We fit out offshore survey boats, each for one customer's vessel and sensors.
We need a torpedo-shaped autonomous underwater vehicle, and the wheeled transport cradle that it lives on.

1. Volume and price: ten a year. Aim for €400,000 each with the cradle, and no more than €20,000 of tooling made specially for the product.
2. Body: 534 mm in diameter, to suit the launch gear on our boats.
3. Depth: works in sea water to 300 m, IP68.
4. Speed: cruises at 3 knots for 24 hours and reaches 4.5 knots. It must still steer at half a knot.
5. Attitude: takes up and holds at least 12° nose up or nose down with no way on.
6. Payload: 50 kg of sonars and their electronics, different for each customer. It floats level and slightly light with a full or a part payload, and we set that with hand tools.
7. Safety: it comes up unaided after a leak, a silent computer or a dive past its depth, and can be found at the surface.
8. Lifting: our davit takes 800 kg, on a two-leg sling with legs up to 45° from plumb.
9. Recovery: a line at the bow pulls with up to 3 kN across the axis.
10. Power: 110 V DC, to match our quayside chargers, with a rated draw within 3.2 kW. It charges without being opened.
11. Transport: vehicle and cradle together stand in a 5 m bay and pass straight through a door 1.2 m wide and 2.0 m high. The cradle is towed at walking pace over 20 mm sills, and the vehicle lifts straight out.
12. Service: batteries and electronics come out in an ordinary workshop with a hoist.

## Design

**What the brief loads**

Working depth is 300 m. A dive past it needs room to stop, so I size the hull for 350 m, or 3.5 MPa. The other cases are:
- a sling pull with three times the dry weight
- 3 kN across the bow
- 14 N·m in the propeller shaft
- a 500 N knock at a thruster, which is my own allowance

**1. Keep only the middle dry**

A pressure hull from tip to tip would need shaped ends that carry 3.5 MPa. I seal only the cylinder between stations 460 and 2,500 mm. Nose and tail flood, apart from the propeller motor's own sealed housing, and foam gives them lift.

The wall is 16 mm of 6061.
- Hoop stress is 3.52 × 267/16 = 59 MPa, against about 110 MPa of yield beside a weld.
- Even without ribs, a long tube of this wall buckles only at 69,000/(4 × 0.89) × (16/259)³ = 4.6 MPa.
- A 10 mm wall would be lighter, but it bears 94 MPa, and without ribs it buckles at 1.1 MPa, so every rib weld would become vital.

Titanium would save weight, but the price aim rules it out.

**2. Flat ends that open quickly**

Domes are lighter than flat bulkheads, but they give poor seats to twelve connector ports, and they need a forming tool. A flat disc 50 mm thick bears about 1.24 × 3.5 × (245/50)² = 104 MPa at its centre, and roughly double beside a port. It is unwelded 6061-T6, good for about 240 MPa.

The sea presses the bulkheads home, so a V-band with four M5 screws is enough to hold each one. Two O-rings seal each joint. Two more joints, with twelve M8 screws each, divide the hull so that the middle can be fitted out.

**3. Batteries as trim weight**

Three 6 kWh packs lie in drawers on keels. The middle one slides ±100 mm. With about 55 kg moving, and the centre of gravity 25 mm below that of buoyancy, pitch is atan(55 × 100/(643 × 25)) = 19°. Pumped water ballast would need tanks and through-hull valves for the same result.

At 45° of pitch the slide needs about 480 N with friction. The drive gives 800 N. At that load its Tr16 × 4 screw takes about 1.4 N·m from a 2 N·m gearmotor, and it locks itself.

Twenty-eight steel plates of 1.5 kg sit on rods outside the bulkheads. A full payload replaces 27 of them, and a foam slab supplied with the vehicle then fills the fore plates' place.

**4. Push and steer**

I estimate drag at 265 N at 5 knots.
- **Propeller:** this needs about 10 N·m at 1,400 rpm. The motor gives 2.1 N·m, and 5:1 gearing makes that 10.5 N·m before losses.
- **Sealing:** a rotating seal would face 3 MPa. A magnetic coupling through a closed can needs none, and slips at 14 N·m if weed jams the blades.
- **Shaft:** 20 mm of stainless steel sees about 12 MPa in torsion where the 6 mm pins cross it. A ceramic ball bearing at each end of the stern tube takes thrust ahead and astern.

At half a knot, fins keep 1% of their force at 5 knots, so fins alone lose. Four ducted thrusters stand at top, bottom and sides, with four fins between them as an X. Every fin then helps both to turn and to pitch, where a cross uses two for each. A fin needs an estimated 6 N·m (250 N at 25 mm from the stock), and its servo gives 15 N·m. A 500 N knock at a thruster puts 1.3 kN on each screw of its strut, which slips at 1.6 kN.

**5. A way up that needs no computer**

A steel weight of about 19 kg hangs in a belly well on a quarter-turn key. Dropping it gains about 17 kg of lift. Three things turn the key:
- a command
- the safety board, on a leak or a silent computer below 3 m
- a depth switch at 303 to 313 m, which bypasses the board's controller

A reserve battery feeds the release if the main supply fails. Beacon and pinger have cells of their own.

**6. Hoisting and catching**

The sling bends each eye along the hull. At three times the weight the pull is 9.5 kN each way. Beside the eye's opening this gives 9.5 kN × 41 mm/5.8 cm³ = 67 MPa, plus 8 MPa of direct pull. That settles the 32 mm thickness.

The bow horn sits on a 32 mm stainless rod from the bulkhead. The line acts 105 mm ahead of the nose tip, so the rod bears 315 N·m, or 100 MPa.

**7. A cradle without shaped chocks**

Round chocks would be one more shaped piece to make. Four 45° Vs of sawn 80 mm profile, faced with rubber, centre the hull by its weight. I allow 950 kg all up, about 240 kg a corner, on 350 kg leaf springs. A 370 mm wheel climbs a 20 mm sill with a pull of half its load; a 200 mm wheel needs three quarters.

**8. Cables**

Fifteen wet connectors pass the bulkheads, and five forward ports are blanked for customers' sensors. Most leads run under the hull's top, above the drawers. Folded loops let a bulkhead come 250 mm off with everything plugged in. The sliding battery has a loop that rolls.

**Making ten a year**

- **Hull:** tubes and rolled rings, welded first. Seal faces are cut afterwards, so that weld distortion is removed.
- **Frames, ribs and trays:** laser-cut plate, then drilled and tapped.
- **Nose and tail skins:** spun 5052, which needs only mandrels.
- **Fins, struts, tail cone, mast and sensor carrier:** sintered PA12. Forty struts a year cannot repay a mould.
- **Horn:** milled from 6061.
- **Drive parts:** turned, except the propeller shaft, which is cut from ground bar. Bearing seats and pilots that must agree are cut in one chucking.
- **Cradle:** sawn profile, brackets and T-nuts.
- **Bought:** batteries, motors, servos, thrusters, sensors, connectors, springs and castors.

**Putting it together**

1. Weld, machine, paint and proof-test the hull sections.
2. Fit keels, release, middle battery and trim drive, then bolt the sections together.
3. Slide in the end drawers, plug up and close the bulkheads with their bands.
4. Build the tail outward from its bulkhead: rods, plates, foam, frames, drive, skin, fins, thrusters.
5. Build the nose, fit aerial, mast and weight, then draw a vacuum.
6. Lower the vehicle onto the cradle. Pull the weight's safety pin only at launch.

**Check against the brief**

1. Price: not costed, nor is the tooling, chiefly the spinning mandrels. Both must be priced against €400,000 and €20,000 before release. The aluminium hull, printed nylon, flat bulkheads and profile cradle serve both aims.
2. Body: met, 534 mm. Fittings stand outside it: eyes, mast, modem and vacuum port on top, the charging socket 13 mm proud on the starboard shoulder, the weight's well and anodes up to 44 mm below, fins and thrusters aft, and joint covers, key switch and screw heads by up to 4 mm. Whether the launch gear clears them must be asked of the buyer.
3. Depth and IP68: to be tested at 350 m, hull and propeller drive alike. The tightest places are the bulkheads' holes, at roughly 210 of 240 MPa, the weld round the weight's well, at an estimated 84 of 110 MPa, and the flat 3 mm end of the coupling's titanium can, at 0.75 × 3.5 × (28.5/3)² = 237 of 275 MPa.
4. Speed and endurance: to be tested. About 600 W at 3 knots gives 30 hours from 18 kWh; 24 hours leave 18,000/24 − 600 = 150 W for a customer's further electronics. Control at half a knot is also to be tested.
5. Attitude: met on paper, about 19° either way against 12°; the 25 mm between the two centres is to be confirmed afloat.
6. Payload: met by mass, with 643 kg against 648 kg displaced as drawn, and 643 − 41 + 37 + 1 = 640 kg against 648 − 5 + 4 = 647 kg with the full payload and the slab; level trim with a full payload is to be tested. Of the 50 kg, 13 kg are fitted; room for the other 37 kg must be laid out for each customer. On the fore tray, in place of 27 low plates, they raise the centre of gravity by about (41 × 115 + 37 × 100)/643 = 13 mm of the 25 mm, so each layout's stability must be checked. Hand tools are enough, but the fore plates come off only with the nose skin and sensor carrier removed.
7. Safety: to be tested. I expect a plumb dive at 5 knots to stop by 330 m. The lift makes up for a leak of about 20 litres, not for a flooded hull. How fast a leak may grow before the vehicle surfaces must be worked out, and agreed with the buyer.
8. Lifting: met, 643 of 800 kg dry and about 75 of 110 MPa in the eyes at three times the weight. Nose and tail must be left to drain as they leave the water.
9. Recovery: to be tested. The rod bears 100 of about 205 MPa, and the horn's socket works at some 30 of 240 MPa. The horn is the only bow point for a line. Sintered nylon breaks at about 48 MPa, too near for a taut line with crew behind it, so the horn is milled from 6061. That puts some 2.5 kg more at the bow, for which the fore rods carry two plates fewer. With a full payload the foam slab makes up for it: its 4 litres lift 4 × (1.025 − 0.25) = 3.1 kg.
10. Power: 110 V is met; the draw is kept within 3.2 kW by a limit in the computer, which is still to be tested. The ratings add up to about 3.1 kW, but the main motor's losses can add 0.15 to 0.2 kW, and a customer's further electronics come on top. With propeller and thrusters all at full rating, that would take 3.1 + 0.15 = 3.25 kW or more. The computer therefore holds their sum, losses included, to 3.2 − (3.1 − 1.5 − 4 × 0.3) = 2.8 kW, less what the customer's further electronics draw, at the cost of some push in hard turns at full speed. The limit is set before delivery. A capped socket charges the packs, and its cap must be on before any drive runs.
11. Transport: missed on sills and on a rolling deck; bay, door and lifting out are met. The pair is 4,374 of 5,000 mm long, 1,012 of 1,200 mm wide with the castors trailing, and 1,631 of 2,000 mm high. The body rises between rails 800 mm apart. Castors that swing round need 1.57 m. Only weight holds the vehicle down, so road transport needs straps. Sills and a rolling deck can shift it too: the cradle must carry its own straps over the hull, rings that also lash it to the deck, and blocks that bear the lashings' pull, as the springs have only 350 − 240 = 110 kg a corner to spare. The strength of all three must be worked out for the boat's motion.
12. Service: met, as a hoist takes each 46 kg pack by two 140 kg eyes, but the middle battery comes out only after a twelve-screw joint is opened. On the cradle the horn meets the front top bar after about 130 mm, so that bar must be unscrewed before the nose is drawn off.

The model that follows has no lashings, and lacks the foam slab for a full payload. I won't release it until the slab, and the lashings with their blocks, are drawn in.

design.py (build123d, millimetres) builds the pieces and their assembly, and ends with product, the parts list, where each made piece names the folder of its shop programs. Its other words: bodies: what moves as one, the first standing still; joins: how the copies of a body hold; joints: a tree, each at 0 in the pose drawn; stops: copies that meet at the end of a range; couples: gears, screws, belts and cables; followers: pushed along until they touch; rolls: how it runs on the floor; cables: drawn only; order: each copy with the way it comes from, and how far; show: about six seconds of the product at work; along: threaded on before the wire is fixed; yearly: how many are made in a year; spec: the ratings, loads, sizes and flows of such a product; drives: what moves each axis; tools: tool points with their payload; unit: two parts of one bought reducer or screw. Part 1 of 5:

FILE: design.py
"""Type 534 autonomous underwater vehicle on its transport cradle.

The cradle stands in the product's frame: +x is port, +y aft, z up. The vehicle has a frame of its own:
x is up, y is port, and z is the station, measured aft from the nose tip. Clock angles run from the top to port.
"""

import math
from functools import cache

from build123d import *


# ---------------------------------------------------------------- standard sizes
PITCH = {3: 0.5, 4: 0.7, 5: 0.8, 6: 1, 8: 1.25, 10: 1.5, 12: 1.75}
CLEAR = {3: 3.4, 4: 4.5, 5: 5.5, 6: 6.6, 8: 9, 10: 11, 12: 13}
CAP_HEAD = {3: 5.5, 4: 7, 5: 8.5, 6: 10, 8: 13, 10: 16, 12: 18}  # ISO 4762
BUTTON_HEAD = {4: (7.6, 2.2), 5: (9.5, 2.75), 6: (10.5, 3.3), 8: (14, 4.4)}  # ISO 7380
HEX_KEY = {3: 2.5, 4: 3, 5: 4, 6: 5, 8: 6, 10: 8, 12: 10}
SPANNER = {10: 16, 12: 18}
WASHER = {4: (4.3, 9, 0.8), 5: (5.3, 10, 1), 6: (6.4, 12, 1.6), 8: (8.4, 16, 1.6), 10: (10.5, 20, 2), 12: (13, 24, 2.5)}  # ISO 7089
PORT_D, PORT_PITCH, PORT_DRILL = 15.875, 1.411, 14.5  # 5/8-18 UNF, the thread of wet connectors
# Thread or diameter, and length
CAP_SCREWS = {
    "Diagonal screw": (8, 100), "Gusset screw": (8, 16), "Hanger screw": (8, 16), "Joint screw": (8, 40), "Band screw": (5, 25), "Ring screw": (8, 25), "Anode screw": (8, 25),
    "Mast screw": (6, 20), "Key plate screw": (5, 12), "Key stop": (8, 10), "Release screw": (4, 12), "Lock screw": (5, 16), "Harness screw": (4, 16), "Earth screw": (4, 8),
    "Tray screw": (5, 8), "Box screw": (5, 10), "Board screw": (3, 16), "Probe screw": (3, 8), "Trim motor screw": (5, 16),
    "Block screw": (6, 60), "Trim stop": (8, 10), "Switch screw": (3, 10), "Rod screw": (10, 35), "Frame screw": (10, 40),
    "Sensor screw": (6, 20), "Bar screw": (6, 25), "Horn screw": (12, 35), "Bracket screw": (8, 20), "Log screw": (6, 20), "Tail screw": (5, 16),
    "Carrier screw": (8, 35), "Servo screw": (4, 45), "Shoe screw": (8, 80), "Pod screw": (6, 20), "Cap screw": (5, 20), "Driver screw": (4, 25),
    "Plate screw": (4, 25), "Reducer screw": (5, 25), "Rotor screw": (6, 16), "Drive screw": (8, 160), "Spinner screw": (8, 35),
    "Guide screw": (6, 20), "Aerial screw": (6, 20), "Handle screw": (6, 20), "Drawer lug": (6, 12), "Socket screw": (5, 16), "Panel screw": (6, 40), "Fan screw": (4, 30)
}
BUTTON_SCREWS = {"Cover screw": (4, 10), "Fairing screw": (6, 16), "Keel screw": (6, 25), "Cone screw": (5, 16), "Battery screw": (6, 40),
                 "Angle screw": (6, 16), "Hatch screw": (6, 16), "Beacon screw": (5, 20), "Strut screw": (8, 40)}
SET_SCREWS = {"Rod stud": (10, 35), "Saddle stud": (10, 60), "Tie stud": (12, 35), "Tube screw": (8, 20)}
BOLTS = {"Spring bolt": (12, 95), "Shackle bolt": (12, 85)}
STOCK_PIN, SHAFT_PIN = (8, 32), 6
PINS = {"Stop pin": STOCK_PIN, "Fin pin": STOCK_PIN, "Coupling pin": (SHAFT_PIN, 40), "Propeller pin": (SHAFT_PIN, 60), "Horn pin": (12, 50)}
# Screws that bear on plastic or over a wide hole have a washer of their own size
WASHED = {name: {**CAP_SCREWS, **BUTTON_SCREWS}[f"{name} screw"][0]
          for name in ("Mast", "Rod", "Sensor", "Bar", "Horn", "Cone", "Pod", "Spinner", "Battery", "Harness", "Beacon")}
SEAT_GRIP, SEAT_SLIP, BUSH_GRIP, LEAD_CHAMFER = 0.015, 0.02, 0.09, 0.5  # bearing seats N7 and G7; the oversize of an acetal bush
EDGE_BREAK = 0.4  # on cut edges that a hand meets
# Depths of blind threads
DIAGONAL_THREAD, COVER_THREAD, BAND_THREAD, RIB_THREAD, PROBE_THREAD, MAST_THREAD, WELL_THREAD, WEIGHT_THREAD = 23, 10, 18, 16, 8, 12, 8, 10
STRUT_THREAD, CONE_THREAD, CARRIER_THREAD, DRIVER_THREAD, SHAFT_THREAD, TRIM_MOTOR_THREAD, SOCKET_THREAD = 24, 11, 17, 10, 18, 12, 13
KEY_STOP_THREAD, LOCK_THREAD, BAR_THREAD, SADDLE_THREAD, EARTH_THREAD, ANODE_THREAD = 12, 14, 15, 16, 10, 17
# A 14 mm stem through the hull, and the groove for its O-ring: squeezed 20%
STEM_D, STEM_PLAY, STEM_ROOT_D, STEM_GROOVE_W, STEM_CORD, STEM_LEAD_IN = 14, 0.05, 10.8, 2.65, 2, 1
# Bore and cord as sold; each is drawn as it sits, stretched 2.5 to 4% on its groove
O_RINGS = {"Hull O-ring": (470, 5.3), "Cap O-ring": (102, 3), "Can O-ring": (77, 3), "Stem O-ring": (10.5, STEM_CORD), "Gland O-ring": (20, STEM_CORD)}

# ---------------------------------------------------------------- cradle
BAR, SLOT_AT = 80, 20  # 40-series profile: two slots a face, for M8 T-nuts
SLOT = [(4.1, 0), (4.1, 4), (9.5, 4), (9.5, 7), (4.5, 12.5)]  # half width, depth
CORE_BORE = 10.2
# An end cap has two pegs on a diagonal: a round one places it, and a diamond one clocks it and enters with the core bores 0.4 off their distance.
# Each is drawn as it sits, with its ribs crushed: across, length and lead-in; the diamond's lands and waist
PEG_D, PEG_L, PEG_LEAD_IN, PEG_LAND, PEG_WAIST = CORE_BORE + 0.04, 12, 1, 1.5, 6
CRADLE_W, CRADLE_L, DECK = 960, 4200, 720
BEAM_X, INNER_W = (CRADLE_W - BAR) / 2, CRADLE_W - 2 * BAR
FRONT_POST_Y, FRONT_POST_H, POST_H = 125, 375, 410
BAY = 720
VEES = [870 + BAY * k for k in range(4)]
VEE_FOOT, PAD_T, PAD_W = 14, 3, 76
DIAGONAL_X = VEE_FOOT + BAR / math.sqrt(2)  # where a diagonal's centre line meets the crossbar
DIAGONAL_RISE = INNER_W / 2 - DIAGONAL_X
DIAGONAL_L = DIAGONAL_RISE * math.sqrt(2)
PAD_L = 540
PAD_NOTCH = (170, 42)  # under the hull; the fore band lies in it without load, and its lower half slides round to the top to come off
TOW_HOLE, CENTRE_BOLT = 14, 12
GUSSET, GUSSET_WALL, GUSSET_HOLE = 78, 6, 45
STRIP_L, STRIP_W = 200, 26
AXLES_Y, AXLE_Z = (830, 3350), 425
WHEEL_D, TYRE_W, RIM_D, TRAIL = 370, 76, 240, 160
SPRING_W, LEAF_T, SPRING_REACH, SPRING_FLAT, EYE_R = 55.6, 7, 380, 55, 17
LEAF_SHARES = (1, 0.82, 0.6, 0.38)
SPRING_SEAT = AXLE_Z + BAR / 2
HANGER_T, HANGER_IN, HANGER_L, HANGER_DROP, HANGER_R = 5, 66, 60, 45, 5
SHACKLE_L, SHACKLE_W, SPRING_PIN_HOLE = 60, 36, 12.2
PIN_Z = DECK - BAR - HANGER_DROP
U_BOLT_X, U_BOLT_Y = 43, 47
SPRING_PLATE, SPRING_PLATE_R = (75, 2 * SPRING_FLAT, 15), 8  # it fills the U-bolts' crowns and bends; 8 kN a leg (16 N m) gives it 60 MPa

# ---------------------------------------------------------------- hull
# It works to 300 m. The depth switch trips at 31 +- 0.5 bar, 303 to 313 m, cuts the drives and drops the weight; from a plumb dive at 5 knots it has stopped by 330 m.
# The hull is worked out and proof-tested for 350 m, and foam and bought wet units are rated for 500 m.
HULL_R, WALL, SKIN = 267, 16, 3  # at 350 m the wall bears 59 MPa, 0.53 of the yield beside a weld
NOSE_Y = 370
AXIS_Z = DECK - VEE_FOOT + (HULL_R + PAD_T) * math.sqrt(2)
BANDS, JOINTS = (460, 2500), (880, 1890)
SPIGOT_R, SPIGOT_L, SPIGOT_PLAY = 245, 35, 0.1  # bores, spigots, grooves and flanks are cut after the section is welded
HULL_CORD, GROOVE_W, GROOVE_DEEP, GROOVES = O_RINGS["Hull O-ring"][1], 6.5, 4.2, (7, 19)  # static O-rings, squeezed 20% in grooves filled to 80%
WELD_GAP, SKIN_PLAY = 0.2, 0.6  # a side; a spun shell holds +-0.8 on its bore
RING_BORE_R, RING_RELIEF_R = 210, 232  # rings welded to tubes: the lathe swings 280
REGISTER_R, REGISTER_L = 263, 2  # a ring's pilot sits in the tube's machined end, whose inside is bevelled for a weld of full depth
RING_FIT_R, WELD_BEVEL = REGISTER_R - WELD_GAP, REGISTER_R - HULL_R + WALL
BAND_RING_L, SPIGOT_RING_L, SOCKET_RING_L, JOINT_FLANGE = 58, 26, 54, 21
DOWEL, DOWEL_R, DOWEL_SUNK, DOWEL_SLOT_W = (8, 50), 233, 16, 8.1  # it clocks a bulkhead, and enters before the O-rings do
JOINT_BOLT_R, JOINT_BOLTS = 222, 12  # inside the hull
BAND_W, BAND_LIP_R, BAND_WEB_R, BAND_GAP, BAND_DRAW = 80, 254, 262, 0.5, 1.5  # the gap in degrees at each end; how far it can be drawn in
FLANGE_T, FLANK = 17.4, math.tan(math.radians(10))  # the V that a band draws together
BAND_SCREW_R, BAND_SCREW_Z, BAND_SEAT, BAND_NOTCH, NOTCH_WALL = 260.5, 33, 14, 13, 7.9
COVER_CLOCK, COVER_ARC, COVER_W, COVER_T, COVER_AT = 54, 30, 26, 1.5, 9
WET, DRY, RECESS_R = 20, 30, 225  # a bulkhead's faces from its joint; flat instead of domed
ROD_R, ROD_AF, ROD_THREAD = 170, 19, 24  # the frames of nose and tail
FAIRING_RING_L, FAIRING_FLANGE, FAIRING_BOLT_R, FAIRING_SCREW_Z = 50, 12, 230, 36
FAIRING_START = BAND_W / 2 + 1
RIB_R, RIB_T, PEDESTAL_W = 230, 20, 90  # the joint screws pass inside the ribs
RIBS = ((570, 780), (1060, 1270, 1480), (2180, 2390))
RIB_FIT_R, RIB_SPLIT = HULL_R - WALL - WELD_GAP, 16  # a section's ribs go in on one jig bar, are spread against the raw bore and welded shut, within 1 of their places
EYES, EYE_W, EYE_H, EYE_T, EYE_BAR, EYE_ROUND = (1270, 1960), 74, 87, 32, 18, 6  # the thickness, and a fillet weld of 8 all round, are for a two-leg sling to 45 degrees
EYE_FLARE, EYE_BLEND = 22, 30
MAST_S, MAST_H, MAST_CHORD, MAST_T, MAST_RAKE, MAST_FOOT = 2255, 246, 260, 66, 8, 8
MAST_PAD_L, MAST_PAD_W, MAST_PAD_T, MAST_PAD_R = 340, 76, 20, 263
MAST_VENT_D = 8  # the mast floods and drains
AERIAL, AERIAL_BASE, AERIAL_STEM, AERIAL_GROOVE = (120, 26, 190), (170, 44, 10), 26, -12  # its metal base is screwed to the pad
BEACON_X, BEACON_D, BEACON_L, BEACON_CAP, BEACON_SOCKET = 105, 28, 150, (34, 14), 46
HULL_PORTS = ((820, 0), (740, 55))  # station and clock: vacuum port, magnetic key switch
CHARGE_S, CHARGE_CLOCK = 2340, -55  # the charging socket, on the starboard shoulder
PORT_FACE_D, PORT_FACE_DEEP = 40, 1
# Zinc anodes: two on each bulkhead, one on a welded boss under each hull section, two on the fin frame and a collar on the stern tube
ANODE, ANODE_SEAT, BELLY_ANODES, ANODE_BOSS, COLLAR_ANODE, COLLAR_ANODE_S = (56, 20), 11, (700, 1520, 2200), (39, 25), (66, 25), 3690
WELL_S, WELL_BORE_R, WELL_DEEP, WELL_NECK_R, WELL_ROOF, WELL_BOSS_R, WELL_H = 1705, 76, 154, 88, 168, 46, 180
# The well's thick collar stands out on both sides of the wall, with a 12 mm fillet weld on each: 84 MPa at 350 m, 0.76 of the yield beside a weld
WELL_R, WELL_LIP, WELL_COLLAR = 105, 20, 60
WEIGHT_R, WEIGHT_H, WEIGHT_RECESS, KEY_PLATE_R, KEY_PLATE_T = 75, 138, (25, 14), 50, 5
KEY_HEAD, KEY_W, KEY_T, KEY_COLLAR, KEY_GROOVES, KEY_WASHER, KEY_CLIP, CLIP_ROOM = 40, 14, 8, (8, 12), (21, 31), (14.2, 30, 3), (12, 23, 1.3), 3
# The key turns and seals in an acetal gland that pulls out with it, so no stainless face runs on aluminium
GLAND_D, GLAND_FLANGE_D, GLAND_ROOT_D, GLAND_GROOVES, GLAND_PLAY, KEY_PLAY, KEY_STOP_X = 24, 30, 20.8, (3, 11), 0.1, 0.15, 17.5
KEY_SLOT, KEY_RAMP = (KEY_W + 3, KEY_HEAD + 4, 3), 2  # the slot's bevel lets the key lift the weight the 0.5 off the safety pin, with 6.5 N m
GUIDE_Z, GUIDE_W, GUIDE_DEEP, GUIDE_SUNK, GUIDE_MOUTH, GUIDE_FLARE = 5, 6.6, 5, 13, 25, 30
SAFETY_PIN, SAFETY_PIN_Z, SAFETY_PIN_HOLE = (8, 39), -4.5, 8.2  # under the weight, on deck and on the hook; it is pulled at launch

# ---------------------------------------------------------------- nose
NOSE_L = 330
NOSE_END = BANDS[0] - FAIRING_START
TIE_ROD_D, NOSE_HOLE, TOMMY_HOLE = 32, 35, 8
SOUNDER_R, SOUNDER_CLOCK = 212, 180
SOUNDER_D, SOUNDER_L, SOUNDER_SUNK = 48, 60, 5.5
EYEPIECE_X, EYEPIECE_Y, EYEPIECE_D, EYEPIECE_BACK = -75, 52, 50, 120  # lamp to port, camera to starboard
SONAR_X, SONAR_BACK, SONAR_L, SONAR_BEZEL = 145, 130, 77, (4, 16)  # in the upper port, where it looks ahead over the horn
LINE_BAR_X, LINE_BAR_S, LINE_BAR, BAR_SLOT, BAR_SEAT = 42, 22, (24, 144), (32, 150), 10  # the bright bar behind the horn
PANEL_X, PANEL, PANEL_CORNER = -36, (182, 190), 10  # the seam round the front panel
LID_S, LID_D = 187, 154  # the seam round the cover on the brow
SEAM_W, SEAM_DEEP = 2.4, 0.6  # both seams are grooves in the one shell
PLUG_WAY = 26  # a hole that a 22 mm wet-mate plug passes
NOSE_VENTS = ((13, 84, 14), (13, -84, 14), (145, 19, 28), (145, -19, 28), (175, 90, 14), (175, -90, 14), (300, 90, 14), (300, -90, 14), (300, 180, 25))  # station, clock, size
MODEM_S, MODEM_D, MODEM_H, MODEM_NECK = 350, 66, 42, 36
HORN_W, HORN_L, HORN_HOOK = 88, 270, (36, -105)
# A side pull of 3 kN at the hook: the socket takes its moment (30 MPa) into the tie rod (100 MPa), and two grooved pins, which also clock the horn, take its force
# along the skin (55 MPa). The horn's heel stays clear of the skin, and the screw takes only the pull ahead
HORN_SEAT, HORN_FLOOR, HORN_GAP, HORN_PIN_SUNK, HORN_PIN_HOLE = 42, 12, 1, 38, 12.3
FOAM_T, FOAM_LAND, FOAM_HOLE, CHANNEL_W, FOAM_PLAY = 95, 5, 22.5, 130, 0.4  # each slab is faced this much under its room
# Radius at the base and at the top, room along the rods, and the channel between a pair
FOAMS = {"Foam block": (232, 232, FOAM_T, CHANNEL_W), "Collar foam": (210, 210, FAIRING_RING_L, CHANNEL_W), "Shoulder foam": (260, 260, FOAM_T, CHANNEL_W),
         "Bow foam": (260, 239, FOAM_T, CHANNEL_W), "Cheek foam": (233, 185, 85, 172)}
CARRIER_S = BANDS[0] - WET - FAIRING_RING_L - 2 * FOAM_T
CARRIER_T, SOCKET_W, SOCKET_DEEP, SOCKET_FLOOR = 14, 62, 30, 8  # the sensors' carrier

# ---------------------------------------------------------------- tail
# The fairing is placed by its flange on the fin frame. Faced rods, plates and shell stray 2.5 together: its screws lie in slots, and its front edge has that much room
TAIL_FLOAT, SKIN_SLOT_W = 2.5, 7
SKIN_SLOT, TAIL_START = (SKIN_SLOT_W + 2 * TAIL_FLOAT, SKIN_SLOT_W), BANDS[1] + FAIRING_START + TAIL_FLOAT
TAPER_S, TAPER_R, TAPER_END_S, STERN_S, STERN_R = 2780, 3200, 3680, 3866, 44
FIN_FRAME_S, FIN_FRAME_R, FRAME_T = 3560, 154, 20
SADDLE_S, SADDLE_BORE_R, SADDLE_WEB = BANDS[1] + WET + FAIRING_RING_L + FOAM_T, 234, 40  # a ring behind the skin where the last V bears
STRUT_FRAME_S = SADDLE_S + FRAME_T + 5 * FOAM_T
# Flush hatches, on top for the connectors and anodes, and below for the trim plates
HATCH_ARC, HATCH_CORNER, HATCH_GAP, HATCH_CLOCKS, SADDLE_CLOCKS = 36, 8, 0.5, (15, 345, 165, 195), (75, 105, 255, 285)
HATCH_L = SADDLE_S + FRAME_T - HATCH_GAP - TAIL_START
CONE_S = FIN_FRAME_S + FRAME_T + SKIN
TAIL_HOLE_R, TAIL_CORNER, TAIL_SCREW_R, CONE_WALL = 140, 6, 148, 4
STAY_R, STAY_CLOCK, FRAME_HOLE_R = 120, 15, 95
LOG_S, LOG_D, LOG_L, LOG_TOP, LOG_WINDOW_D = 2790, 120, 180, -80, 150  # the Doppler log; its window passes beams that lean out 30 degrees
BRACKET_T, BRACKET_W, BRACKET_R, BRACKET_X = 5, 110, 8, -38
STRUT_S = STRUT_FRAME_S + FRAME_T / 2
STRUT_TIP, STRUT_CHORD, STRUT_T, STRUT_SHIFT = 405, 120, 48, 15
# A strut's foot has four screws in metal sleeves, two in the strut frame and two in a shoe behind it. A knock of 500 N at the duct gives each 1.3 kN, under the 1.6 kN at which it slips
STRUT_FOOT, FOOT_T, FOOT_CLOCK, FOOT_SPAN, STRUT_SLEEVE = (130, 110, 20), 14, 9, 56, (14, 22, 2)  # the sleeve's shank, and its head across and high
SHOE_L, SHOE_W, SHOE_FLOOR, SHOE_BOLT = 62, 96, 196, (23, 212)
# The thruster's socket stands in the shoe, right under the skin. Its plug is pressed home by hand with the strut held 100 off, and the lead's loop lies in the hollow strut
STRUT_CABLE, STRUT_WAY, STRUT_ROOM, STRUT_SOCKET, SOCKET_FOOT = 36, 30, (84, 9, 396), (181, 232), 5  # the room's length, middle and top
WET_PLUG, PLUG_NOSE, STRUT_LOOP = (22, 40), (14, 14), (-24, 14, 256, 330)
POD_R, POD_TILT, POD_ARM, POD_D, POD_SPIGOT, POD_SPIGOT_L = 375, 18, 95, 72, 30, 40
FIN_S, FIN_CLOCKS, FIN_RANGE, FIN_STOP, FIN_GAP = 3630, (45, 135, 225, 315), 25, 30, 4
FIN_ROWS = ((80, -190, 186, 44), (365, -15, 235, 26))  # radius, leading edge, trailing edge, thickness
FIN_PINS, FIN_HEEL_R = (195, 245), 108  # the trailing corners end here, and pass each other up to the stops
STOCK_D, STOCK_TIP, TONGUE_W, TONGUE_L = 20, 270, 10, 10  # stocks, servos, carriers and bushes of the fins
TONGUE_FIT = TONGUE_W - 0.06
SERVO_R, SERVO_D, SERVO_FLANGE, SERVO_BOLT, SERVO_CABLE_R = 88, 56, 62, 25, 100
CARRIER_H, CARRIER_W, CARRIER_AFT, CARRIER_BOLT = 40, 64, 38, 18
BUSH_D, FIN_BUSH_L = 24, 14
CONE_SCREW_X = 26

# ---------------------------------------------------------------- main drive, along its own axis
DRIVE_S, DRIVE_R, DRIVE_L = 3220, 65, 214
DRIVE_BOLT_R, PILOT_R, PILOT_L = 55, 40, 18  # flange: 80 pilot, six M8 on a 110 circle
CAP_BORE_R, CAP_T, CAP_L, CAP_BOLT_R, DRIVE_CORD = 55, 10, 14, 60, O_RINGS["Cap O-ring"][1]
CUP_R, CUP_BORE_R, CUP_END, CUP_FLOOR, DRIVER_H = 54, 47, -46, -26, 18  # the driver lies in the cap's cup, with 43 before it for plugs and a loop of lead
PLATE_Z, STATOR_Z, WALL_Z, REDUCER_Z, CAN_Z = (35, 52), (60, 120), (130, 146), (146, 196), (200, 210, 216, 268)
STATOR_R, GEAR_BORE_R, CAN_FLANGE_R, BELL_BORE_R = 45, 42, 48, 44
MOTOR_BEARING, MOTOR_WAY, SHAFT_FLAT, GEAR_RATIO = (15, 35, 11), 28, 4.48, 5  # 6202
BELL_L = FIN_FRAME_S - DRIVE_S - DRIVE_L
BELL_VENT_D, LOCK_CLEAR = 12, 25
BELL_DEEP, STERN_TUBE_D, STERN_TUBE_S, STERN_TUBE_END, FLUSH_D = 96, 44, 3523, 3863, 8
TUBE_SEAT_D, TUBE_PLAY, TUBE_TAIL_L = 40, 0.06, 20  # both ends are turned with the seats inside them; the shoulder stops on the bell
SHAFT_BUSH_D, SHAFT_BUSH_L, WATER_GROOVES = 25, 25, (22.4, 3)  # the bushes bear only side loads; across both grooves, and their width
THRUST_BEARING, THRUST_SEAT_D, THRUST_SUNK = (20, 35, 10), 35.2, 4  # 51104, one at each end of the stern tube, ahead and astern; each centres itself on the shaft
THRUST_PROUD, REDUCER_PILOT_L = THRUST_BEARING[2] - THRUST_SUNK, 4
SHAFT_S, SHAFT_PINS, SHAFT_FLOAT = (3496, 3930), (3505, 3885), 0.2
PROPELLER_S, PROPELLER_D, PROPELLER_PITCH, HUB_D, VEHICLE_L = STERN_TUBE_END + THRUST_PROUD + SHAFT_FLOAT, 210, 190, 66, 4000

# ---------------------------------------------------------------- batteries and trim, above the keel's top
KEEL_X, KEEL_W, KEEL_T, KEEL_BOLT_Y = -162, 160, 10, 28
KEEL_HOLE, KEEL_WASHER = 10, (6.4, 18, 1.6)  # ISO 7093; a keel is set in line with the hull, and finds its threads with the ribs 2 off either way
DRAWERS = (715, 1250, 2245)
SHORT_KEEL_L, LONG_KEEL = 400, (920, 1556)
DRAWER_L, DRAWER_T, DRAWER_BEND_R = 400, 2, 3
RUNNER_H, RUNNER_Y, RUNNER_BOLT_Y, RUNNER_PLAY, TRIM_STOP_Y = 8, (55, 70, 95), 88, 0.6, 66
MOUTH_L, RUNNER_FLARE, KEEL_TAPER = 15, 4, 6  # a drawer finds its keel from this far too high, too low or aside
ANGLE_T, ANGLE_W, ANGLE_REACH, ANGLE_DROP, LOCK_Y = 4, 100, 43, 22, 35  # an angle under the drawer stops on the keel's end, and is screwed to it
DRAWER_OUT, OUT_STOP_X, OUT_STOP = 280, -172, (8, 16)  # drawn out to its stop, a drawer has its eyes clear of the hull
HANDLE_Z, HANDLE_SPAN, HANDLE_H, HANDLE_FOOT, PACK_EYE_Y, PACK_BOSS_D = 130, 140, 42, 8, 160, 22
DRAWER_FLOOR, DRAWER_SIDE, DRAWER_LIP, DRAWER_TOP = 115, 175, 197, 222
PACK_L, PACK_SOCKET_X, TRAY_T = 360, -160, 6
TRAY_TOP = DRAWER_TOP + TRAY_T
TRIM_TRAVEL, TRIM_REACH = 100, 110  # to the limit switches, and to the stops
LEAD, SCREW_H, SCREW_L = 4, 262, 285  # Tr16 x 4
TRIM_FRAME_S = DRAWERS[1] + DRAWER_L / 2 + TRIM_REACH
SPOKE_W, TRIM_FRAME_SHY, TRIM_WAY, TRIM_BEARING = 80, 0.7, 24, (12, 28, 8)  # 6001
TRIM_SHOULDER = RIB_T - 2 * TRIM_BEARING[2]  # the pair lies between this and the motor's flange
# The square nut floats in a pocket and takes only thrust and torque: a frame that leans 0.5 degrees and stands 1 aside moves it 3.3
NUT_BLOCK_X, NUT_BLOCK_T, LEAD_NUT, NUT_FLOAT, NUT_END_PLAY, NUT_RELIEF_D = 150, 44, (30, 24), 4, 0.5, 10
# The vehicle weighs 643 kg and displaces 648 kg of sea water, with its centre of gravity 25 below that of buoyancy.
# Steel plates on the bulkheads' wet faces, fore and aft, set it level and 0.5 to 1% light; all but one give way to the full payload,
# and a foam slab of their outline, supplied loose, then fills the fore plates' place
TRIM_PLATES, TRIM_PLATE_R, TRIM_PLATE_TOP, TRIM_PLATE_W, TRIM_PLATE_T = (21, 7), 212, -18, 128, 8
TRIM_RODS, TRIM_ROD_SUNK = {"Fore trim rod": (10, 230), "Aft trim rod": (10, 110)}, 15
BOARD_SIZE, BOARD_AT, BOARD_LIFT, BOARD_T, PROBE_SIZE = (140, 70), (95, -148), 10, 1.6, (44, 40)
BOARD_PLUGS = {"supply": (-52, 26), "reserve": (-39, 26), "release": (-14, 26), "key": (20, 26), "contactor": (46, 26), "interlock": (60, 4),
               **{name: (-50 + 20 * k, -26) for k, name in enumerate(("arming", "depth", "computer", "fore leak", "middle leak", "aft leak"))}}
PROBE_PLUG = (13, 0)
LANE_R, LANE_CLOCK, HARNESS_HOLE_R, LEAD_UP = 195, 30, RIB_R + 7, 152  # the harness's lanes, and the height at which leads cross the boxes
LOOP_RISE, LOOP_REACH, LOOP_UP = 55, 275, (219, 163)  # a bulkhead's leads are folded under the deck, so that it comes 250 off with all of them plugged
HARNESS_GUIDE_R, HARNESS_GUIDE_ARC, HARNESS_GUIDE_T, LANE_WINDOW = (176, 244), 94, 5, (92, 22)
# Boxed electronics: length, width, height, place on the tray
PAYLOAD_BOXES = {"Inertial unit": (130, 120, 110, 100, 0), "Sonar processor": (170, 110, 60, -85, -92), "Modem electronics": (140, 100, 55, -85, 90)}
CONTROL_BOXES = {"Computer": (160, 110, 60, -95, -90), "Radio": (80, 66, 30, -85, 145), "Contactor box": (110, 124, 54, 128, 92),
                 "Main converter": (116, 64, 36, -15, 70), "Logic converter": (76, 50, 28, -142, 66), "Drive converter": (116, 64, 36, -60, 1)}
BOX_RIM = 6  # round a box's panel of sockets; their rows and columns:
SOCKET_GRIDS = {"Inertial unit": (1, 1), "Sonar processor": (5, 3), "Modem electronics": (3, 1), "Computer": (3, 2), "Radio": (3, 1), "Contactor box": (3, 4),
                "Main converter": (5, 2), "Logic converter": (3, 1), "Drive converter": (2, 2)}
# Two multi-pole connectors at the aft tray's open end, for the leads of the tail and of the hull: length, width, and the heights of socket and hood
HARNESS_SOCKET, HOOD_H, HARNESS_SOCKET_AT = (110, 50, 28), 30, ((128, -8), (128, -84))
HOOK_R, HOOK_D, HOOK_WALL, HOOK_GATE = 217, 26, 5, 11  # hooks on the fore and aft ribs keep the hull's leads above the drawers' way
# The reserve battery hangs on their panel, clear of the tray, in the cool air that they draw.
FAN, FAN_BORE, FAN_BOLT, FAN_UP, PANEL_LIFT, RESERVE_BOX = (80, 25), 76, 35.75, 142, 25, (56, 60, 80)


# ================================================================ frames and hole patterns
# A hole's or screw's place has its origin on the face and z pointing out of it.
FLIP = Rot(180, 0, 0)
UP, DOWN = (Align.CENTER, Align.CENTER, Align.MIN), (Align.CENTER, Align.CENTER, Align.MAX)


def frame(origin, z, x=None):
    return Plane(origin, x_dir=x, z_dir=z).location


VEHICLE = frame((0, NOSE_Y, AXIS_Z), (0, 1, 0), (0, 0, 1))


def outward(z, clock, r):
    """On a round piece: z points away from its axis, x along it."""
    return Rot(0, 0, clock) * frame((r, 0, z), (1, 0, 0), (0, 0, 1))


def spots(points, z=0):
    return [Pos(x, y, z) for x, y in points]


def corners(x, y, z=0):
    return spots([(i * x, j * y) for i in (-1, 1) for j in (-1, 1)], z)


def circle_of(r, count, z=0, start=0):
    return [Rot(0, 0, start + 360 * k / count) * Pos(r, 0, z) for k in range(count)]


def on(frames, places):
    return [f * p for f in (frames if isinstance(frames, list) else [frames]) for p in places]


def lifted(places, height):
    return [p * Pos(0, 0, height) for p in places]


def flipped(places):
    return [p * FLIP for p in places]


def flank(r):
    """Half the width of a band's V at this radius."""
    return FLANGE_T + (BAND_WEB_R - r) * FLANK


def nose_r(s):
    return HULL_R * math.sqrt(1 - (1 - min(s, NOSE_L) / NOSE_L) ** 2)


def nose_s(r):
    return NOSE_L * (1 - math.sqrt(1 - (r / HULL_R) ** 2))


def on_nose(s, clock):
    """On the nose's skin, square to it."""
    r = nose_r(s)
    return Rot(0, 0, clock) * frame((r, 0, s), (r / HULL_R**2, 0, (s - NOSE_L) / NOSE_L**2), (0, 1, 0))


def tail_r(s, inside=0):
    return HULL_R - TAPER_R + math.sqrt((TAPER_R - inside) ** 2 - max(s - TAPER_S, 0) ** 2)


def on_tail(s, clock):
    return Rot(0, 0, clock) * frame((tail_r(s), 0, s), (tail_r(s) - HULL_R + TAPER_R, 0, max(s - TAPER_S, 0)), (0, 1, 0))


SIDES = (-1, 1)
GUSSET_FACES = [p for s in SIDES for p in (Pos(GUSSET_HOLE, s * SLOT_AT, 0), frame((0, s * SLOT_AT, GUSSET_HOLE), (1, 0, 0), (0, 0, 1)))]
CROSSBAR_HOLES = [outward(INNER_W / 2 + s * DIAGONAL_X, 0, BAR / 2) for s in SIDES]
END_BAR_HOLES = [outward(INNER_W / 2, 90, BAR / 2)]
AXLE_HOLES = [outward(CRADLE_W / 2 + s * BEAM_X, 90, BAR / 4) for s in SIDES]
POST_HOLES = [outward(DIAGONAL_RISE, 0, BAR / 2)]
DIAGONAL_HOLES = [frame((0, 0, 0), (-1, 0, -1), (0, 1, 0)), frame((0, 0, DIAGONAL_L), (-1, 0, 1), (0, 1, 0))]
HANGER_HOLES = [Pos(s * SLOT_AT, 0, -HANGER_T) * FLIP for s in SIDES]
HANGER_PIN = outward(-HANGER_DROP, 0, HANGER_IN / 2 + HANGER_T)

TUBES = ((BANDS[0] + BAND_RING_L, JOINTS[0] - SPIGOT_RING_L), (JOINTS[0] + SOCKET_RING_L, JOINTS[1] - SOCKET_RING_L), (JOINTS[1] + SPIGOT_RING_L, BANDS[1] - BAND_RING_L))
FORE_TUBE_PORTS = [outward(s - TUBES[0][0], clock, HULL_R - PORT_FACE_DEEP) for s, clock in HULL_PORTS]
CHARGE_PORT = outward(CHARGE_S - TUBES[2][0], CHARGE_CLOCK, HULL_R - PORT_FACE_DEEP)
BOSS_SEATS = [outward(s - start, 180, HULL_R - PORT_FACE_DEEP) for s, (start, _) in zip(BELLY_ANODES, TUBES)]
JOINT_HOLES = flipped(circle_of(JOINT_BOLT_R, JOINT_BOLTS, start=180 / JOINT_BOLTS))
COVER_HOLES = [outward(4, s * (COVER_ARC / 2 - 4), HULL_R + COVER_T) for s in SIDES]
COVER_FRAMES = [Rot(0, 0, s * COVER_CLOCK) * Pos(0, 0, COVER_AT) for s in SIDES]
BAND_CLEAR = [frame((BAND_SCREW_R, BAND_SEAT, s * BAND_SCREW_Z), (0, 1, 0)) for s in SIDES]
BAND_TAPPED = [frame((-BAND_SCREW_R, 0, s * BAND_SCREW_Z), (0, -1, 0)) for s in SIDES]
PORTS = flipped(spots([(x, y) for x in (195, 155, 115, 75) for y in (-38, 0, 38)], -WET))
ROD_HOLES = circle_of(ROD_R, 4, start=45)
RING_HOLES = circle_of(FAIRING_BOLT_R, 8, start=22.5)
BRACKET_HOLES, ANODE_HOLES = spots([(BRACKET_X, s * 30) for s in SIDES]), spots([(30, s * 34) for s in SIDES])
STERN_ANODE_HOLES, EARTH_HOLE = flipped(circle_of(122, 2, start=72)), Rot(0, 0, 22) * Pos(205, 0, DRY)
WET_FACE = Pos(0, 0, -WET) * FLIP
FAIRING_CLOCKS = range(15, 360, 30)
FAIRING_HOLES = [outward(FAIRING_SCREW_Z, clock, HULL_R) for clock in FAIRING_CLOCKS]
NOSE_RING = Pos(0, 0, BANDS[0]) * WET_FACE
RIB_HOLES = [frame((KEEL_X - KEEL_T, s * KEEL_BOLT_Y, RIB_T / 2), (1, 0, 0)) for s in SIDES]
HARNESS_HOLES = [Rot(0, 0, s * LANE_CLOCK) * Pos(HARNESS_HOLE_R, 0) for s in SIDES]
TRIM_PLATE_HOLES = spots([(-80, 0), (-160, 0)])
PROBE_AT, PROBE_HOLES = Pos(-218, 0, RIB_T), spots([(16, -14), (16, 14)])
MAST_HOLES, AERIAL_HOLES = corners(MAST_PAD_L / 2 - 24, 16), corners(AERIAL_BASE[0] / 2 - 12, 12)
SERVO_HOLES = corners(SERVO_BOLT, SERVO_BOLT)
KEY_PLATE_HOLES = circle_of(38, 4, start=45)
GUIDE_HOLE, SAFETY_HOLE = outward(GUIDE_Z, 90, WELL_R - GUIDE_SUNK), outward(SAFETY_PIN_Z, 270, WELL_R)
KEY_STOP_Y = (KEY_W + CAP_HEAD[8]) / 2
KEY_STOPS = flipped(spots([(KEY_STOP_X, KEY_STOP_Y), (-KEY_STOP_Y, -KEY_STOP_X)], WELL_DEEP))  # the key's collar meets one head when locked, the other when open

SOUNDER_FACE, SONAR_SEAT = on_nose(nose_s(SOUNDER_R), SOUNDER_CLOCK), Pos(SONAR_X, 0, SONAR_BACK) * FLIP
EYEPIECES = [Pos(EYEPIECE_X, s * EYEPIECE_Y, EYEPIECE_BACK) * FLIP * Rot(0, 0, 180) for s in (1, -1)]
AXIAL_SEATS = [SONAR_SEAT, *EYEPIECES]
SENSOR_SEATS = lifted([SOUNDER_FACE], -SOUNDER_SUNK - SOUNDER_L) + AXIAL_SEATS
SOCKET_HOLE = outward(SOCKET_DEEP / 2, 0, SOCKET_W / 2)
LINE_BAR_AT = frame((LINE_BAR_X, 0, LINE_BAR_S), (0, 1, 0), (0, 0, 1))
LINE_BAR_HOLES = [outward(s * 55, 0, LINE_BAR[0] / 2) for s in SIDES]
HORN_PINS = spots([(-14, s * 29) for s in SIDES])
STRUT_FRAMES = [outward(STRUT_S, 90 * k, 0) for k in range(4)]
STRUT_HOLES = on(STRUT_FRAMES[0].inverse(), [on_tail(STRUT_S + 2 + x, s * FOOT_CLOCK) for x in (0, FOOT_SPAN) for s in SIDES])  # on the skin, and square to it
STRUT_SOCKET_HOLES = flipped(spots([(STRUT_CABLE, s * 36) for s in SIDES], SHOE_FLOOR))
SHOE_HOLES = [frame((FRAME_T / 2 + SHOE_L, s * SHOE_BOLT[0], SHOE_BOLT[1]), (1, 0, 0)) for s in SIDES]
SKIN_SCREW_S = (BANDS[1] + WET + FAIRING_SCREW_Z, SADDLE_S + FRAME_T / 2)
TAIL_SLOTS = [(s, clock) for s, clocks in zip(SKIN_SCREW_S, (FAIRING_CLOCKS, SADDLE_CLOCKS)) for clock in clocks if clock not in HATCH_CLOCKS]
TAIL_SKIN_HOLES = [outward(s, clock, HULL_R) for s, clock in TAIL_SLOTS]
HATCH_HOLES = [outward(s - TAIL_START, clock, HULL_R - SKIN_PLAY) for s in SKIN_SCREW_S for clock in HATCH_CLOCKS[:2]]
POD = Pos(0, 0, POD_R) * Rot(0, 90 + POD_TILT, 0) * Pos(0, 0, POD_ARM)
POD_HOLE = outward(-POD_SPIGOT / 2, 90, POD_SPIGOT / 2 + 9)
STAY_HOLES = circle_of(STAY_R, 4, start=STAY_CLOCK)
TAIL_HOLES = circle_of(TAIL_SCREW_R, 8, start=22.5)
TAIL_VENTS = [on_tail(s, clock) for s in (2900, 3380) for clock in (-20, 20, 160, 200)]
FIN_FRAMES = [outward(FIN_S, clock, 0) for clock in FIN_CLOCKS]
CARRIER_FRONT = FIN_FRAME_S + FRAME_T - FIN_S
CARRIER_HOLES = [frame((CARRIER_FRONT, s * CARRIER_BOLT, CARRIER_H / 2), (-1, 0, 0)) for s in SIDES]
FIN_FRAME_HOLES = on([Rot(0, 0, clock) for clock in FIN_CLOCKS], spots([(SERVO_R + CARRIER_H / 2, s * CARRIER_BOLT) for s in SIDES]))
SERVO_CABLE_HOLES = circle_of(SERVO_CABLE_R, 4)
CONE_HOLE = Pos(CONE_SCREW_X, 0, CARRIER_H)
DRIVE_HOLES, CAP_HOLES = circle_of(DRIVE_BOLT_R, 6), circle_of(CAP_BOLT_R, 6, start=15)
PLATE_HOLES, DRIVER_HOLES, REDUCER_HOLES = circle_of(50, 4), circle_of(36, 3, start=60), circle_of(31, 4)
BELL_LOCK = outward(BELL_L - 15, 90, DRIVE_R)
BELL_VENTS = [outward(BELL_DEEP - 14, clock, DRIVE_R) for clock in (30, 210)]

RUNNER_HOLES = spots([(x, RUNNER_BOLT_Y) for x in (-150, 0, 150)])
PACK_HOLES = RUNNER_HOLES + on(Rot(0, 0, 180), RUNNER_HOLES)
LOCK_HOLES = [frame((-SHORT_KEEL_L / 2, s * LOCK_Y, -KEEL_T / 2), (-1, 0, 0)) for s in SIDES]
ANGLE_HOLES, LUG_HOLE = spots([(12 - PACK_L / 2, s * LOCK_Y) for s in SIDES]), Pos(OUT_STOP_X + DRAWER_OUT + (OUT_STOP[0] + CAP_HEAD[6]) / 2, 0)
BOTH_ENDS = [Pos(), Rot(0, 0, 180)]
FLOOR_HOLES = PACK_HOLES + on(BOTH_ENDS, [*ANGLE_HOLES, LUG_HOLE])
HANDLE_AT, HANDLE_HOLES = frame((-PACK_L / 2, 0, HANDLE_Z), (-1, 0, 0), (0, 1, 0)), spots([(s * HANDLE_SPAN / 2, 0) for s in SIDES])
PACK_EYES = spots([(0, s * PACK_EYE_Y) for s in SIDES])
LIP_HOLES = corners(DRAWER_L / 2 - 50, DRAWER_LIP - 10)
SHORT_KEEL_HOLES = spots([(s - DRAWERS[0], side * KEEL_BOLT_Y) for s in RIBS[0] for side in SIDES])
LONG_KEEL_HOLES = spots([(s - DRAWERS[1], side * KEEL_BOLT_Y) for s in RIBS[1] for side in SIDES])
TRIM_STOPS = spots([(-DRAWER_L / 2 - TRIM_REACH - CAP_HEAD[8] / 2, s * TRIM_STOP_Y) for s in SIDES])
LIMIT_SWITCHES, SWITCH_HOLES = circle_of(-DRAWER_L / 2 - TRIM_TRAVEL, 2), spots([(0, -14), (0, 14)])
TRIM_MOTOR_HOLES = spots([(0, -28), (0, 28)])
NUT_BLOCK_HOLES = spots([(NUT_BLOCK_X + NUT_BLOCK_T / 2, s * 28) for s in SIDES])
BOARD_HOLES = corners(BOARD_SIZE[0] / 2 - 5, BOARD_SIZE[1] / 2 - 5)
FAN_PLACES, FAN_HOLES, RESERVE_AT = spots([(s * (FAN[0] / 2 + 1), FAN_UP) for s in SIDES], TRAY_T), corners(FAN_BOLT, FAN_BOLT), Pos(0, 20, TRAY_T)


def box_holes(length, x=0, y=0):
    return spots([(x + s * (length / 2 + 7), y) for s in SIDES])


def tray_holes(boxes):
    return [p for length, _, _, x, y in boxes.values() for p in box_holes(length, x, y)]


# ================================================================ features
def disc(d, z0, z1, mode=Mode.ADD):
    with Locations((0, 0, z0)):
        Cylinder(d / 2, z1 - z0, align=UP, mode=mode)


def block(x0, x1, y0, y1, z0, z1, mode=Mode.ADD):
    with Locations((x0, y0, z0)):
        Box(x1 - x0, y1 - y0, z1 - z0, align=Align.MIN, mode=mode)


def bore(places, d, depth):
    with Locations(*places):
        Cylinder(d / 2, depth, align=DOWN, mode=Mode.SUBTRACT)


def tap(places, d, depth):
    """A blind thread, drilled three pitches deeper."""
    bore(places, d, depth)
    bore(places, d - PITCH[d], depth + 3 * PITCH[d])


def lead_in(places, d):
    with Locations(*places):
        Cone(d / 2 - 1, d / 2 + LEAD_CHAMFER, 1 + LEAD_CHAMFER, align=DOWN, mode=Mode.SUBTRACT)


def turned(*points, mode=Mode.ADD, arc=360):
    """Revolves an outline of (radius, z) about z."""
    with BuildSketch(Plane.XZ) as outline:
        Polygon(*points, align=None)
    revolve(outline.sketch, Axis.Z, arc, mode=mode)


def prism(points, plane, length, mode=Mode.ADD, both=False):
    with BuildSketch(plane) as outline:
        Polygon(*points, align=None)
    extrude(outline.sketch, length, dir=plane.z_dir, both=both, mode=mode)


def hexagon(flats, z0, z1, mode=Mode.ADD):
    with BuildSketch(Plane.XY.offset(z0)) as outline:
        RegularPolygon(flats / 2, 6, major_radius=False)
    extrude(outline.sketch, z1 - z0, mode=mode)


def d_shaft(d, z0, z1, mode=Mode.ADD, play=0.0):
    """A round with a flat, an eighth of its size deep."""
    with BuildSketch(Plane.XY.offset(z0)) as outline:
        Circle(d / 2 - play)
        with Locations((3 * d / 8 - play, 0)):
            Rectangle(d, d, align=(Align.MIN, Align.CENTER), mode=Mode.SUBTRACT)
    extrude(outline.sketch, z1 - z0, mode=mode)


def stem_groove(z, r, root=STEM_ROOT_D / 2):
    """The corners of an O-ring's groove in a stem's outline, upward."""
    return [(r, z), (root, z), (root, z + STEM_GROOVE_W), (r, z + STEM_GROOVE_W)]


def folded(points, thickness, radius, plane, width):
    """Sheet bent along a centre line, with this inside radius."""
    with BuildSketch(plane) as outline:
        with BuildLine():
            FilletPolyline(*points, radius=radius + thickness / 2)
        trace(line_width=thickness)
    extrude(outline.sketch, width / 2, both=True)


# ================================================================ standard parts
@cache
def make_cap_screw(d, length):
    with BuildPart() as screw:
        turned((0, -length), (d / 2 - 0.4, -length), (d / 2, 0.4 - length), (d / 2, 0), (CAP_HEAD[d] / 2, 0), (CAP_HEAD[d] / 2, 0.9 * d), (CAP_HEAD[d] / 2 - 0.1 * d, d), (0, d))
        hexagon(HEX_KEY[d], 0.45 * d, d, Mode.SUBTRACT)
    return screw.part


@cache
def make_button_screw(d, length):
    across, high = BUTTON_HEAD[d]
    with BuildPart() as screw:
        turned((0, -length), (d / 2 - 0.4, -length), (d / 2, 0.4 - length), (d / 2, 0), (across / 2, 0), (across / 2, 0.15 * high), (0.45 * across, 0.4 * high), (0.2 * across, high), (0, high))
        hexagon(0.62 * d, 0.3 * high, high, Mode.SUBTRACT)
    return screw.part


@cache
def make_set_screw(d, length):
    with BuildPart() as screw:
        turned((0, -length), (d / 2 - 0.6, -length), (d / 2, 0.6 - length), (d / 2, 0), (0, 0))
        hexagon(d / 2, -d / 2, 0, Mode.SUBTRACT)
    return screw.part


def make_hex_bolt(d, length):
    with BuildPart() as bolt:
        disc(d, -length, 0)
        hexagon(SPANNER[d], 0, 0.625 * d)
    return bolt.part


def make_nut(d, height, insert=0.0):
    with BuildPart() as nut:
        hexagon(SPANNER[d], 0, height)
        if insert:
            turned((0, height), (0.47 * SPANNER[d], height), (0.4 * SPANNER[d], height + insert), (0, height + insert))
        disc(d, 0, height + insert, Mode.SUBTRACT)
    return nut.part


def make_grooved_pin(d, length):
    with BuildPart() as pin:
        Cylinder(d / 2, length, align=UP)
        chamfer(pin.edges().filter_by(GeomType.CIRCLE), d / 10)
        disc(d + 0.03, length / 3, 2 * length / 3)
    return pin.part


def make_dowel(d, length):
    with BuildPart() as pin:
        Cylinder(d / 2, length, align=UP)
        chamfer(pin.edges().filter_by(GeomType.CIRCLE), d / 10)
    return pin.part


def make_threaded_rod(d, length):
    with BuildPart() as stud:
        turned((0, -length), (d / 2 - 0.6, -length), (d / 2, 0.6 - length), (d / 2, 0), (0, 0))
    return stud.part


def make_clip(groove, outside, thick):
    with BuildPart() as clip:
        with BuildSketch():
            Circle(outside / 2)
            Circle(groove / 2, mode=Mode.SUBTRACT)
            Rectangle(outside, 0.85 * groove, align=(Align.MAX, Align.CENTER), mode=Mode.SUBTRACT)
        extrude(amount=thick)
    return clip.part


def make_sleeve(inside, outside, length):
    with BuildPart() as sleeve:
        turned((inside / 2, 0), (outside / 2, 0), (outside / 2, length), (inside / 2, length))
    return sleeve.part


def make_bearing_ring(size, inner):
    d, outside, width = size
    split = d + 0.32 * (outside - d)
    return make_sleeve(d, split, width) if inner else make_sleeve(split + 0.2, outside, width)


def make_thrust_ring(on_shaft):
    """The shaft's washer, or the housing's with the caged balls."""
    d, outside, high = THRUST_BEARING
    race = 0.3 * high
    with BuildPart() as ring:
        if on_shaft:
            turned((d / 2, high - race), (outside / 2, high - race), (outside / 2, high), (d / 2, high))
        else:
            turned((d / 2 + 0.5, 0), (outside / 2, 0), (outside / 2, race), (outside / 2 - 1, race), (outside / 2 - 1, high - race - 0.05), (d / 2 + 0.5, high - race - 0.05))
    return ring.part


def make_o_ring(inside, cord):
    with BuildPart() as ring:
        Torus((inside + cord) / 2, cord / 2)
    return ring.part

# ================================================================ cradle
def slotted_outline(across, high):
    """Outline of a slotted profile, counter-clockwise."""
    points = []
    for quarter, (along, out) in enumerate(((across, high), (high, across)) * 2):
        side = [(-along / 2 + 2, -out / 2)]
        for middle in (-SLOT_AT, SLOT_AT) if along == BAR else (0,):
            side += [(middle - w, deep - out / 2) for w, deep in SLOT] + [(middle + w, deep - out / 2) for w, deep in SLOT[::-1]]
        points += quartered(side + [(along / 2 - 2, -out / 2)], quarter)
    return points


def quartered(points, quarters):
    for _ in range(quarters):
        points = [(-y, x) for x, y in points]
    return points


def profile_section(kind):
    """Outline, voids and core bores of the "light" or "webbed" 80 x 80 profile, or of the "flat" 80 x 40."""
    arm = [(13, -13), (26, -13), (32, -7), (35, -7), (35, 7), (32, 7), (26, 13)]
    if kind == "flat":
        void = [(11, -4), (11, 4), (7, 12), (7, 15), (-7, 15), (-7, 12), (-11, 4), (-11, -4), (-7, -12), (-7, -15), (7, -15), (7, -12)]
        return slotted_outline(BAR, BAR / 2), [void], [(-SLOT_AT, 0), (SLOT_AT, 0)]
    cores = [(i * SLOT_AT, j * SLOT_AT) for i in SIDES for j in SIDES]
    if kind == "webbed":
        half = [(4, 8), (7, 7), (26, 7), (26, 13)] + quartered(arm, 1) + [(-13, 13), (-26, 13), (-26, 7), (-7, 7), (-4, 8)]
        return slotted_outline(BAR, BAR), [half, quartered(half, 2)], cores
    return slotted_outline(BAR, BAR), [[p for k in range(4) for p in quartered(arm, k)]], cores


def profile(kind, z0, z1):
    outline, voids, cores = profile_section(kind)
    with BuildSketch(Plane.XY.offset(z0)) as section:
        Polygon(*outline, align=None)
        for void in voids:
            Polygon(*void, align=None, mode=Mode.SUBTRACT)
        with Locations(*cores):
            Circle(CORE_BORE / 2, mode=Mode.SUBTRACT)
    extrude(section.sketch, z1 - z0)


def cut_profile(length, kind="light", holes=(), d=CLEAR[8]):
    with BuildPart() as bar:
        profile(kind, 0, length)
        if holes:
            bore(holes, d, BAR)
    return bar.part


def make_beam():
    return cut_profile(CRADLE_L)


def make_end_bar():
    return cut_profile(INNER_W, holes=END_BAR_HOLES, d=TOW_HOLE)


def make_crossbar():
    return cut_profile(INNER_W, "webbed", CROSSBAR_HOLES)


def make_front_post():
    return cut_profile(FRONT_POST_H)


def make_post():
    return cut_profile(POST_H, "webbed", POST_HOLES)


def make_rail():
    return cut_profile(BAY - BAR)


def make_top_bar():
    return cut_profile(INNER_W, "flat")


def make_axle_bar():
    return cut_profile(CRADLE_W, "flat", AXLE_HOLES, CENTRE_BOLT)


def make_diagonal():
    with BuildPart() as bar:
        profile("webbed", -BAR, DIAGONAL_L + BAR)
        prism([(-50, 50), (50, -50), (50, DIAGONAL_L + 50), (-50, DIAGONAL_L - 50)], Plane.XZ, BAR, Mode.INTERSECT, both=True)
        tap(DIAGONAL_HOLES, 8, DIAGONAL_THREAD)
    return bar.part


def rubber_strip(length, width, notch=None):
    with BuildPart() as strip:
        with BuildSketch():
            RectangleRounded(length, width, 4)
            if notch:
                with Locations((0, width / 2)):
                    RectangleRounded(notch[0], 2 * notch[1], 10, mode=Mode.SUBTRACT)
        extrude(amount=PAD_T)
    return strip.part


def make_pad():
    return rubber_strip(PAD_L, PAD_W, PAD_NOTCH)


def make_rub_strip():
    return rubber_strip(STRIP_L, STRIP_W)


def make_gusset():
    with BuildPart() as gusset:
        prism([(0, 0), (GUSSET, 0), (GUSSET, 9), (9, GUSSET), (0, GUSSET)], Plane.XZ, GUSSET / 2, both=True)
        block(GUSSET_WALL, GUSSET, 5 - GUSSET / 2, GUSSET / 2 - 5, GUSSET_WALL, GUSSET, Mode.SUBTRACT)
        bore(lifted(GUSSET_FACES, GUSSET_WALL), CLEAR[8], GUSSET_WALL)
    return gusset.part


def make_t_nut():
    half = [(3.9, -1), (3.9, -4), (8.5, -4), (8.5, -7), (5.5, -10)]
    with BuildPart() as nut:
        prism(half + [(-y, z) for y, z in half[::-1]], Plane.YZ, 10, both=True)
        disc(8, -10, 0, Mode.SUBTRACT)
    return nut.part


def make_end_cap():
    round_peg, diamond_peg = circle_of(SLOT_AT * math.sqrt(2), 2, start=45)
    relief = [(PEG_LAND / 2, -PEG_D / 2), (PEG_D, -PEG_D / 2), (PEG_D, PEG_D / 2), (PEG_LAND / 2, PEG_D / 2), (PEG_WAIST / 2, 0)]
    with BuildPart() as cap:
        with Locations(round_peg, diamond_peg):
            Cylinder(PEG_D / 2, PEG_L, align=DOWN)
        chamfer(cap.edges().group_by(Axis.Z)[0], PEG_LEAD_IN)
        for side in on(diamond_peg, BOTH_ENDS):
            prism(relief, Plane(side), -PEG_L, Mode.SUBTRACT)
        with BuildSketch():
            RectangleRounded(BAR, BAR, 3)
        extrude(amount=4)
    return cap.part


def make_hanger():
    x, z = (HANGER_IN + HANGER_T) / 2, -HANGER_T / 2
    with BuildPart() as hanger:
        folded([(-x, -HANGER_DROP), (-x, z), (x, z), (x, -HANGER_DROP)], HANGER_T, HANGER_R, Plane.XZ, HANGER_L)
        for side in SIDES:
            with BuildSketch(Plane.YZ.offset(side * x)):
                with Locations((0, -HANGER_DROP)):
                    Circle(HANGER_L / 2)
            extrude(amount=HANGER_T / 2, both=True)
        bore([HANGER_PIN], SPRING_PIN_HOLE, BAR)
        bore(HANGER_HOLES, CLEAR[8], HANGER_T)
    return hanger.part


def make_shackle():
    with BuildPart() as shackle:
        with BuildSketch():
            SlotCenterToCenter(SHACKLE_L, SHACKLE_W)
            with GridLocations(SHACKLE_L, 0, 2, 1):
                Circle(SPRING_PIN_HOLE / 2, mode=Mode.SUBTRACT)
        extrude(amount=HANGER_T)
    return shackle.part


def make_shackle_bush():
    return make_sleeve(SPRING_PIN_HOLE, 32, SPRING_W)


SPRING_TOP = LEAF_T * len(LEAF_SHARES)
SPRING_EYES = ((-SPRING_REACH, PIN_Z - SPRING_SEAT), (SPRING_REACH, PIN_Z - SHACKLE_L - SPRING_SEAT))


def make_leaf_spring():
    """Four leaves, flat on the axle and curved up to an eye at each end. The centre bolt's head locates the axle."""
    with BuildPart() as spring:
        block(-SPRING_W / 2, SPRING_W / 2, -SPRING_FLAT, SPRING_FLAT, 0, SPRING_TOP)
        disc(CENTRE_BOLT - 0.3, -8, SPRING_TOP + 10)
        for (y, z), side in zip(SPRING_EYES, SIDES):
            run, rise, eye = SPRING_REACH - SPRING_FLAT, z - SPRING_TOP, EYE_R - LEAF_T
            radius = (run**2 + rise**2 - eye**2) / (2 * (rise - eye))
            sweep_angle = math.degrees(math.asin(run / (radius - eye)))
            for k, share in enumerate(LEAF_SHARES):
                with BuildSketch(Plane.XZ.offset(-side * SPRING_FLAT)):
                    with Locations((0, SPRING_TOP - LEAF_T * (k + 0.5))):
                        Rectangle(SPRING_W - 2 * k, LEAF_T)
                revolve(axis=Axis((0, side * SPRING_FLAT, SPRING_TOP + radius), (side, 0, 0)), revolution_arc=sweep_angle * share)
            with Locations(Pos(0, y, z) * Rot(0, 90, 0)):
                Cylinder(EYE_R + 0.5, SPRING_W)
                Cylinder(12, HANGER_IN - 0.4 if side < 0 else SPRING_W)
                Cylinder(SPRING_PIN_HOLE / 2, BAR, mode=Mode.SUBTRACT)
        for y in (-190, 190):  # rebound clips
            with Locations(Pos(0, y, 26 if y > 0 else 31) * Rot(y / 25, 0, 0)):
                Box(SPRING_W + 8, 22, 32)
    return spring.part


U_BOLT_L = SPRING_PLATE[2] + SPRING_TOP + BAR / 2 + 24


def make_spring_plate():
    with BuildPart() as plate:
        Box(*SPRING_PLATE, align=UP)
        fillet(plate.edges().filter_by(Axis.Y).group_by(Axis.Z)[-1], SPRING_PLATE_R)
        bore([FLIP], CENTRE_BOLT, SPRING_PLATE[2])
    return plate.part


def make_u_bolt():
    with BuildPart() as bolt:
        with BuildLine(Plane.XZ):
            FilletPolyline((-U_BOLT_X, -U_BOLT_L), (-U_BOLT_X, 5), (U_BOLT_X, 5), (U_BOLT_X, -U_BOLT_L), radius=SPRING_PLATE_R + 5)
        with BuildSketch(Plane.XY.offset(-U_BOLT_L)):
            with Locations((-U_BOLT_X, 0)):
                Circle(5)
        sweep()
    return bolt.part


CASTOR_AXLE = frame((0, -TRAIL, WHEEL_D / 2 - AXLE_Z), (1, 0, 0), (0, 1, 0))
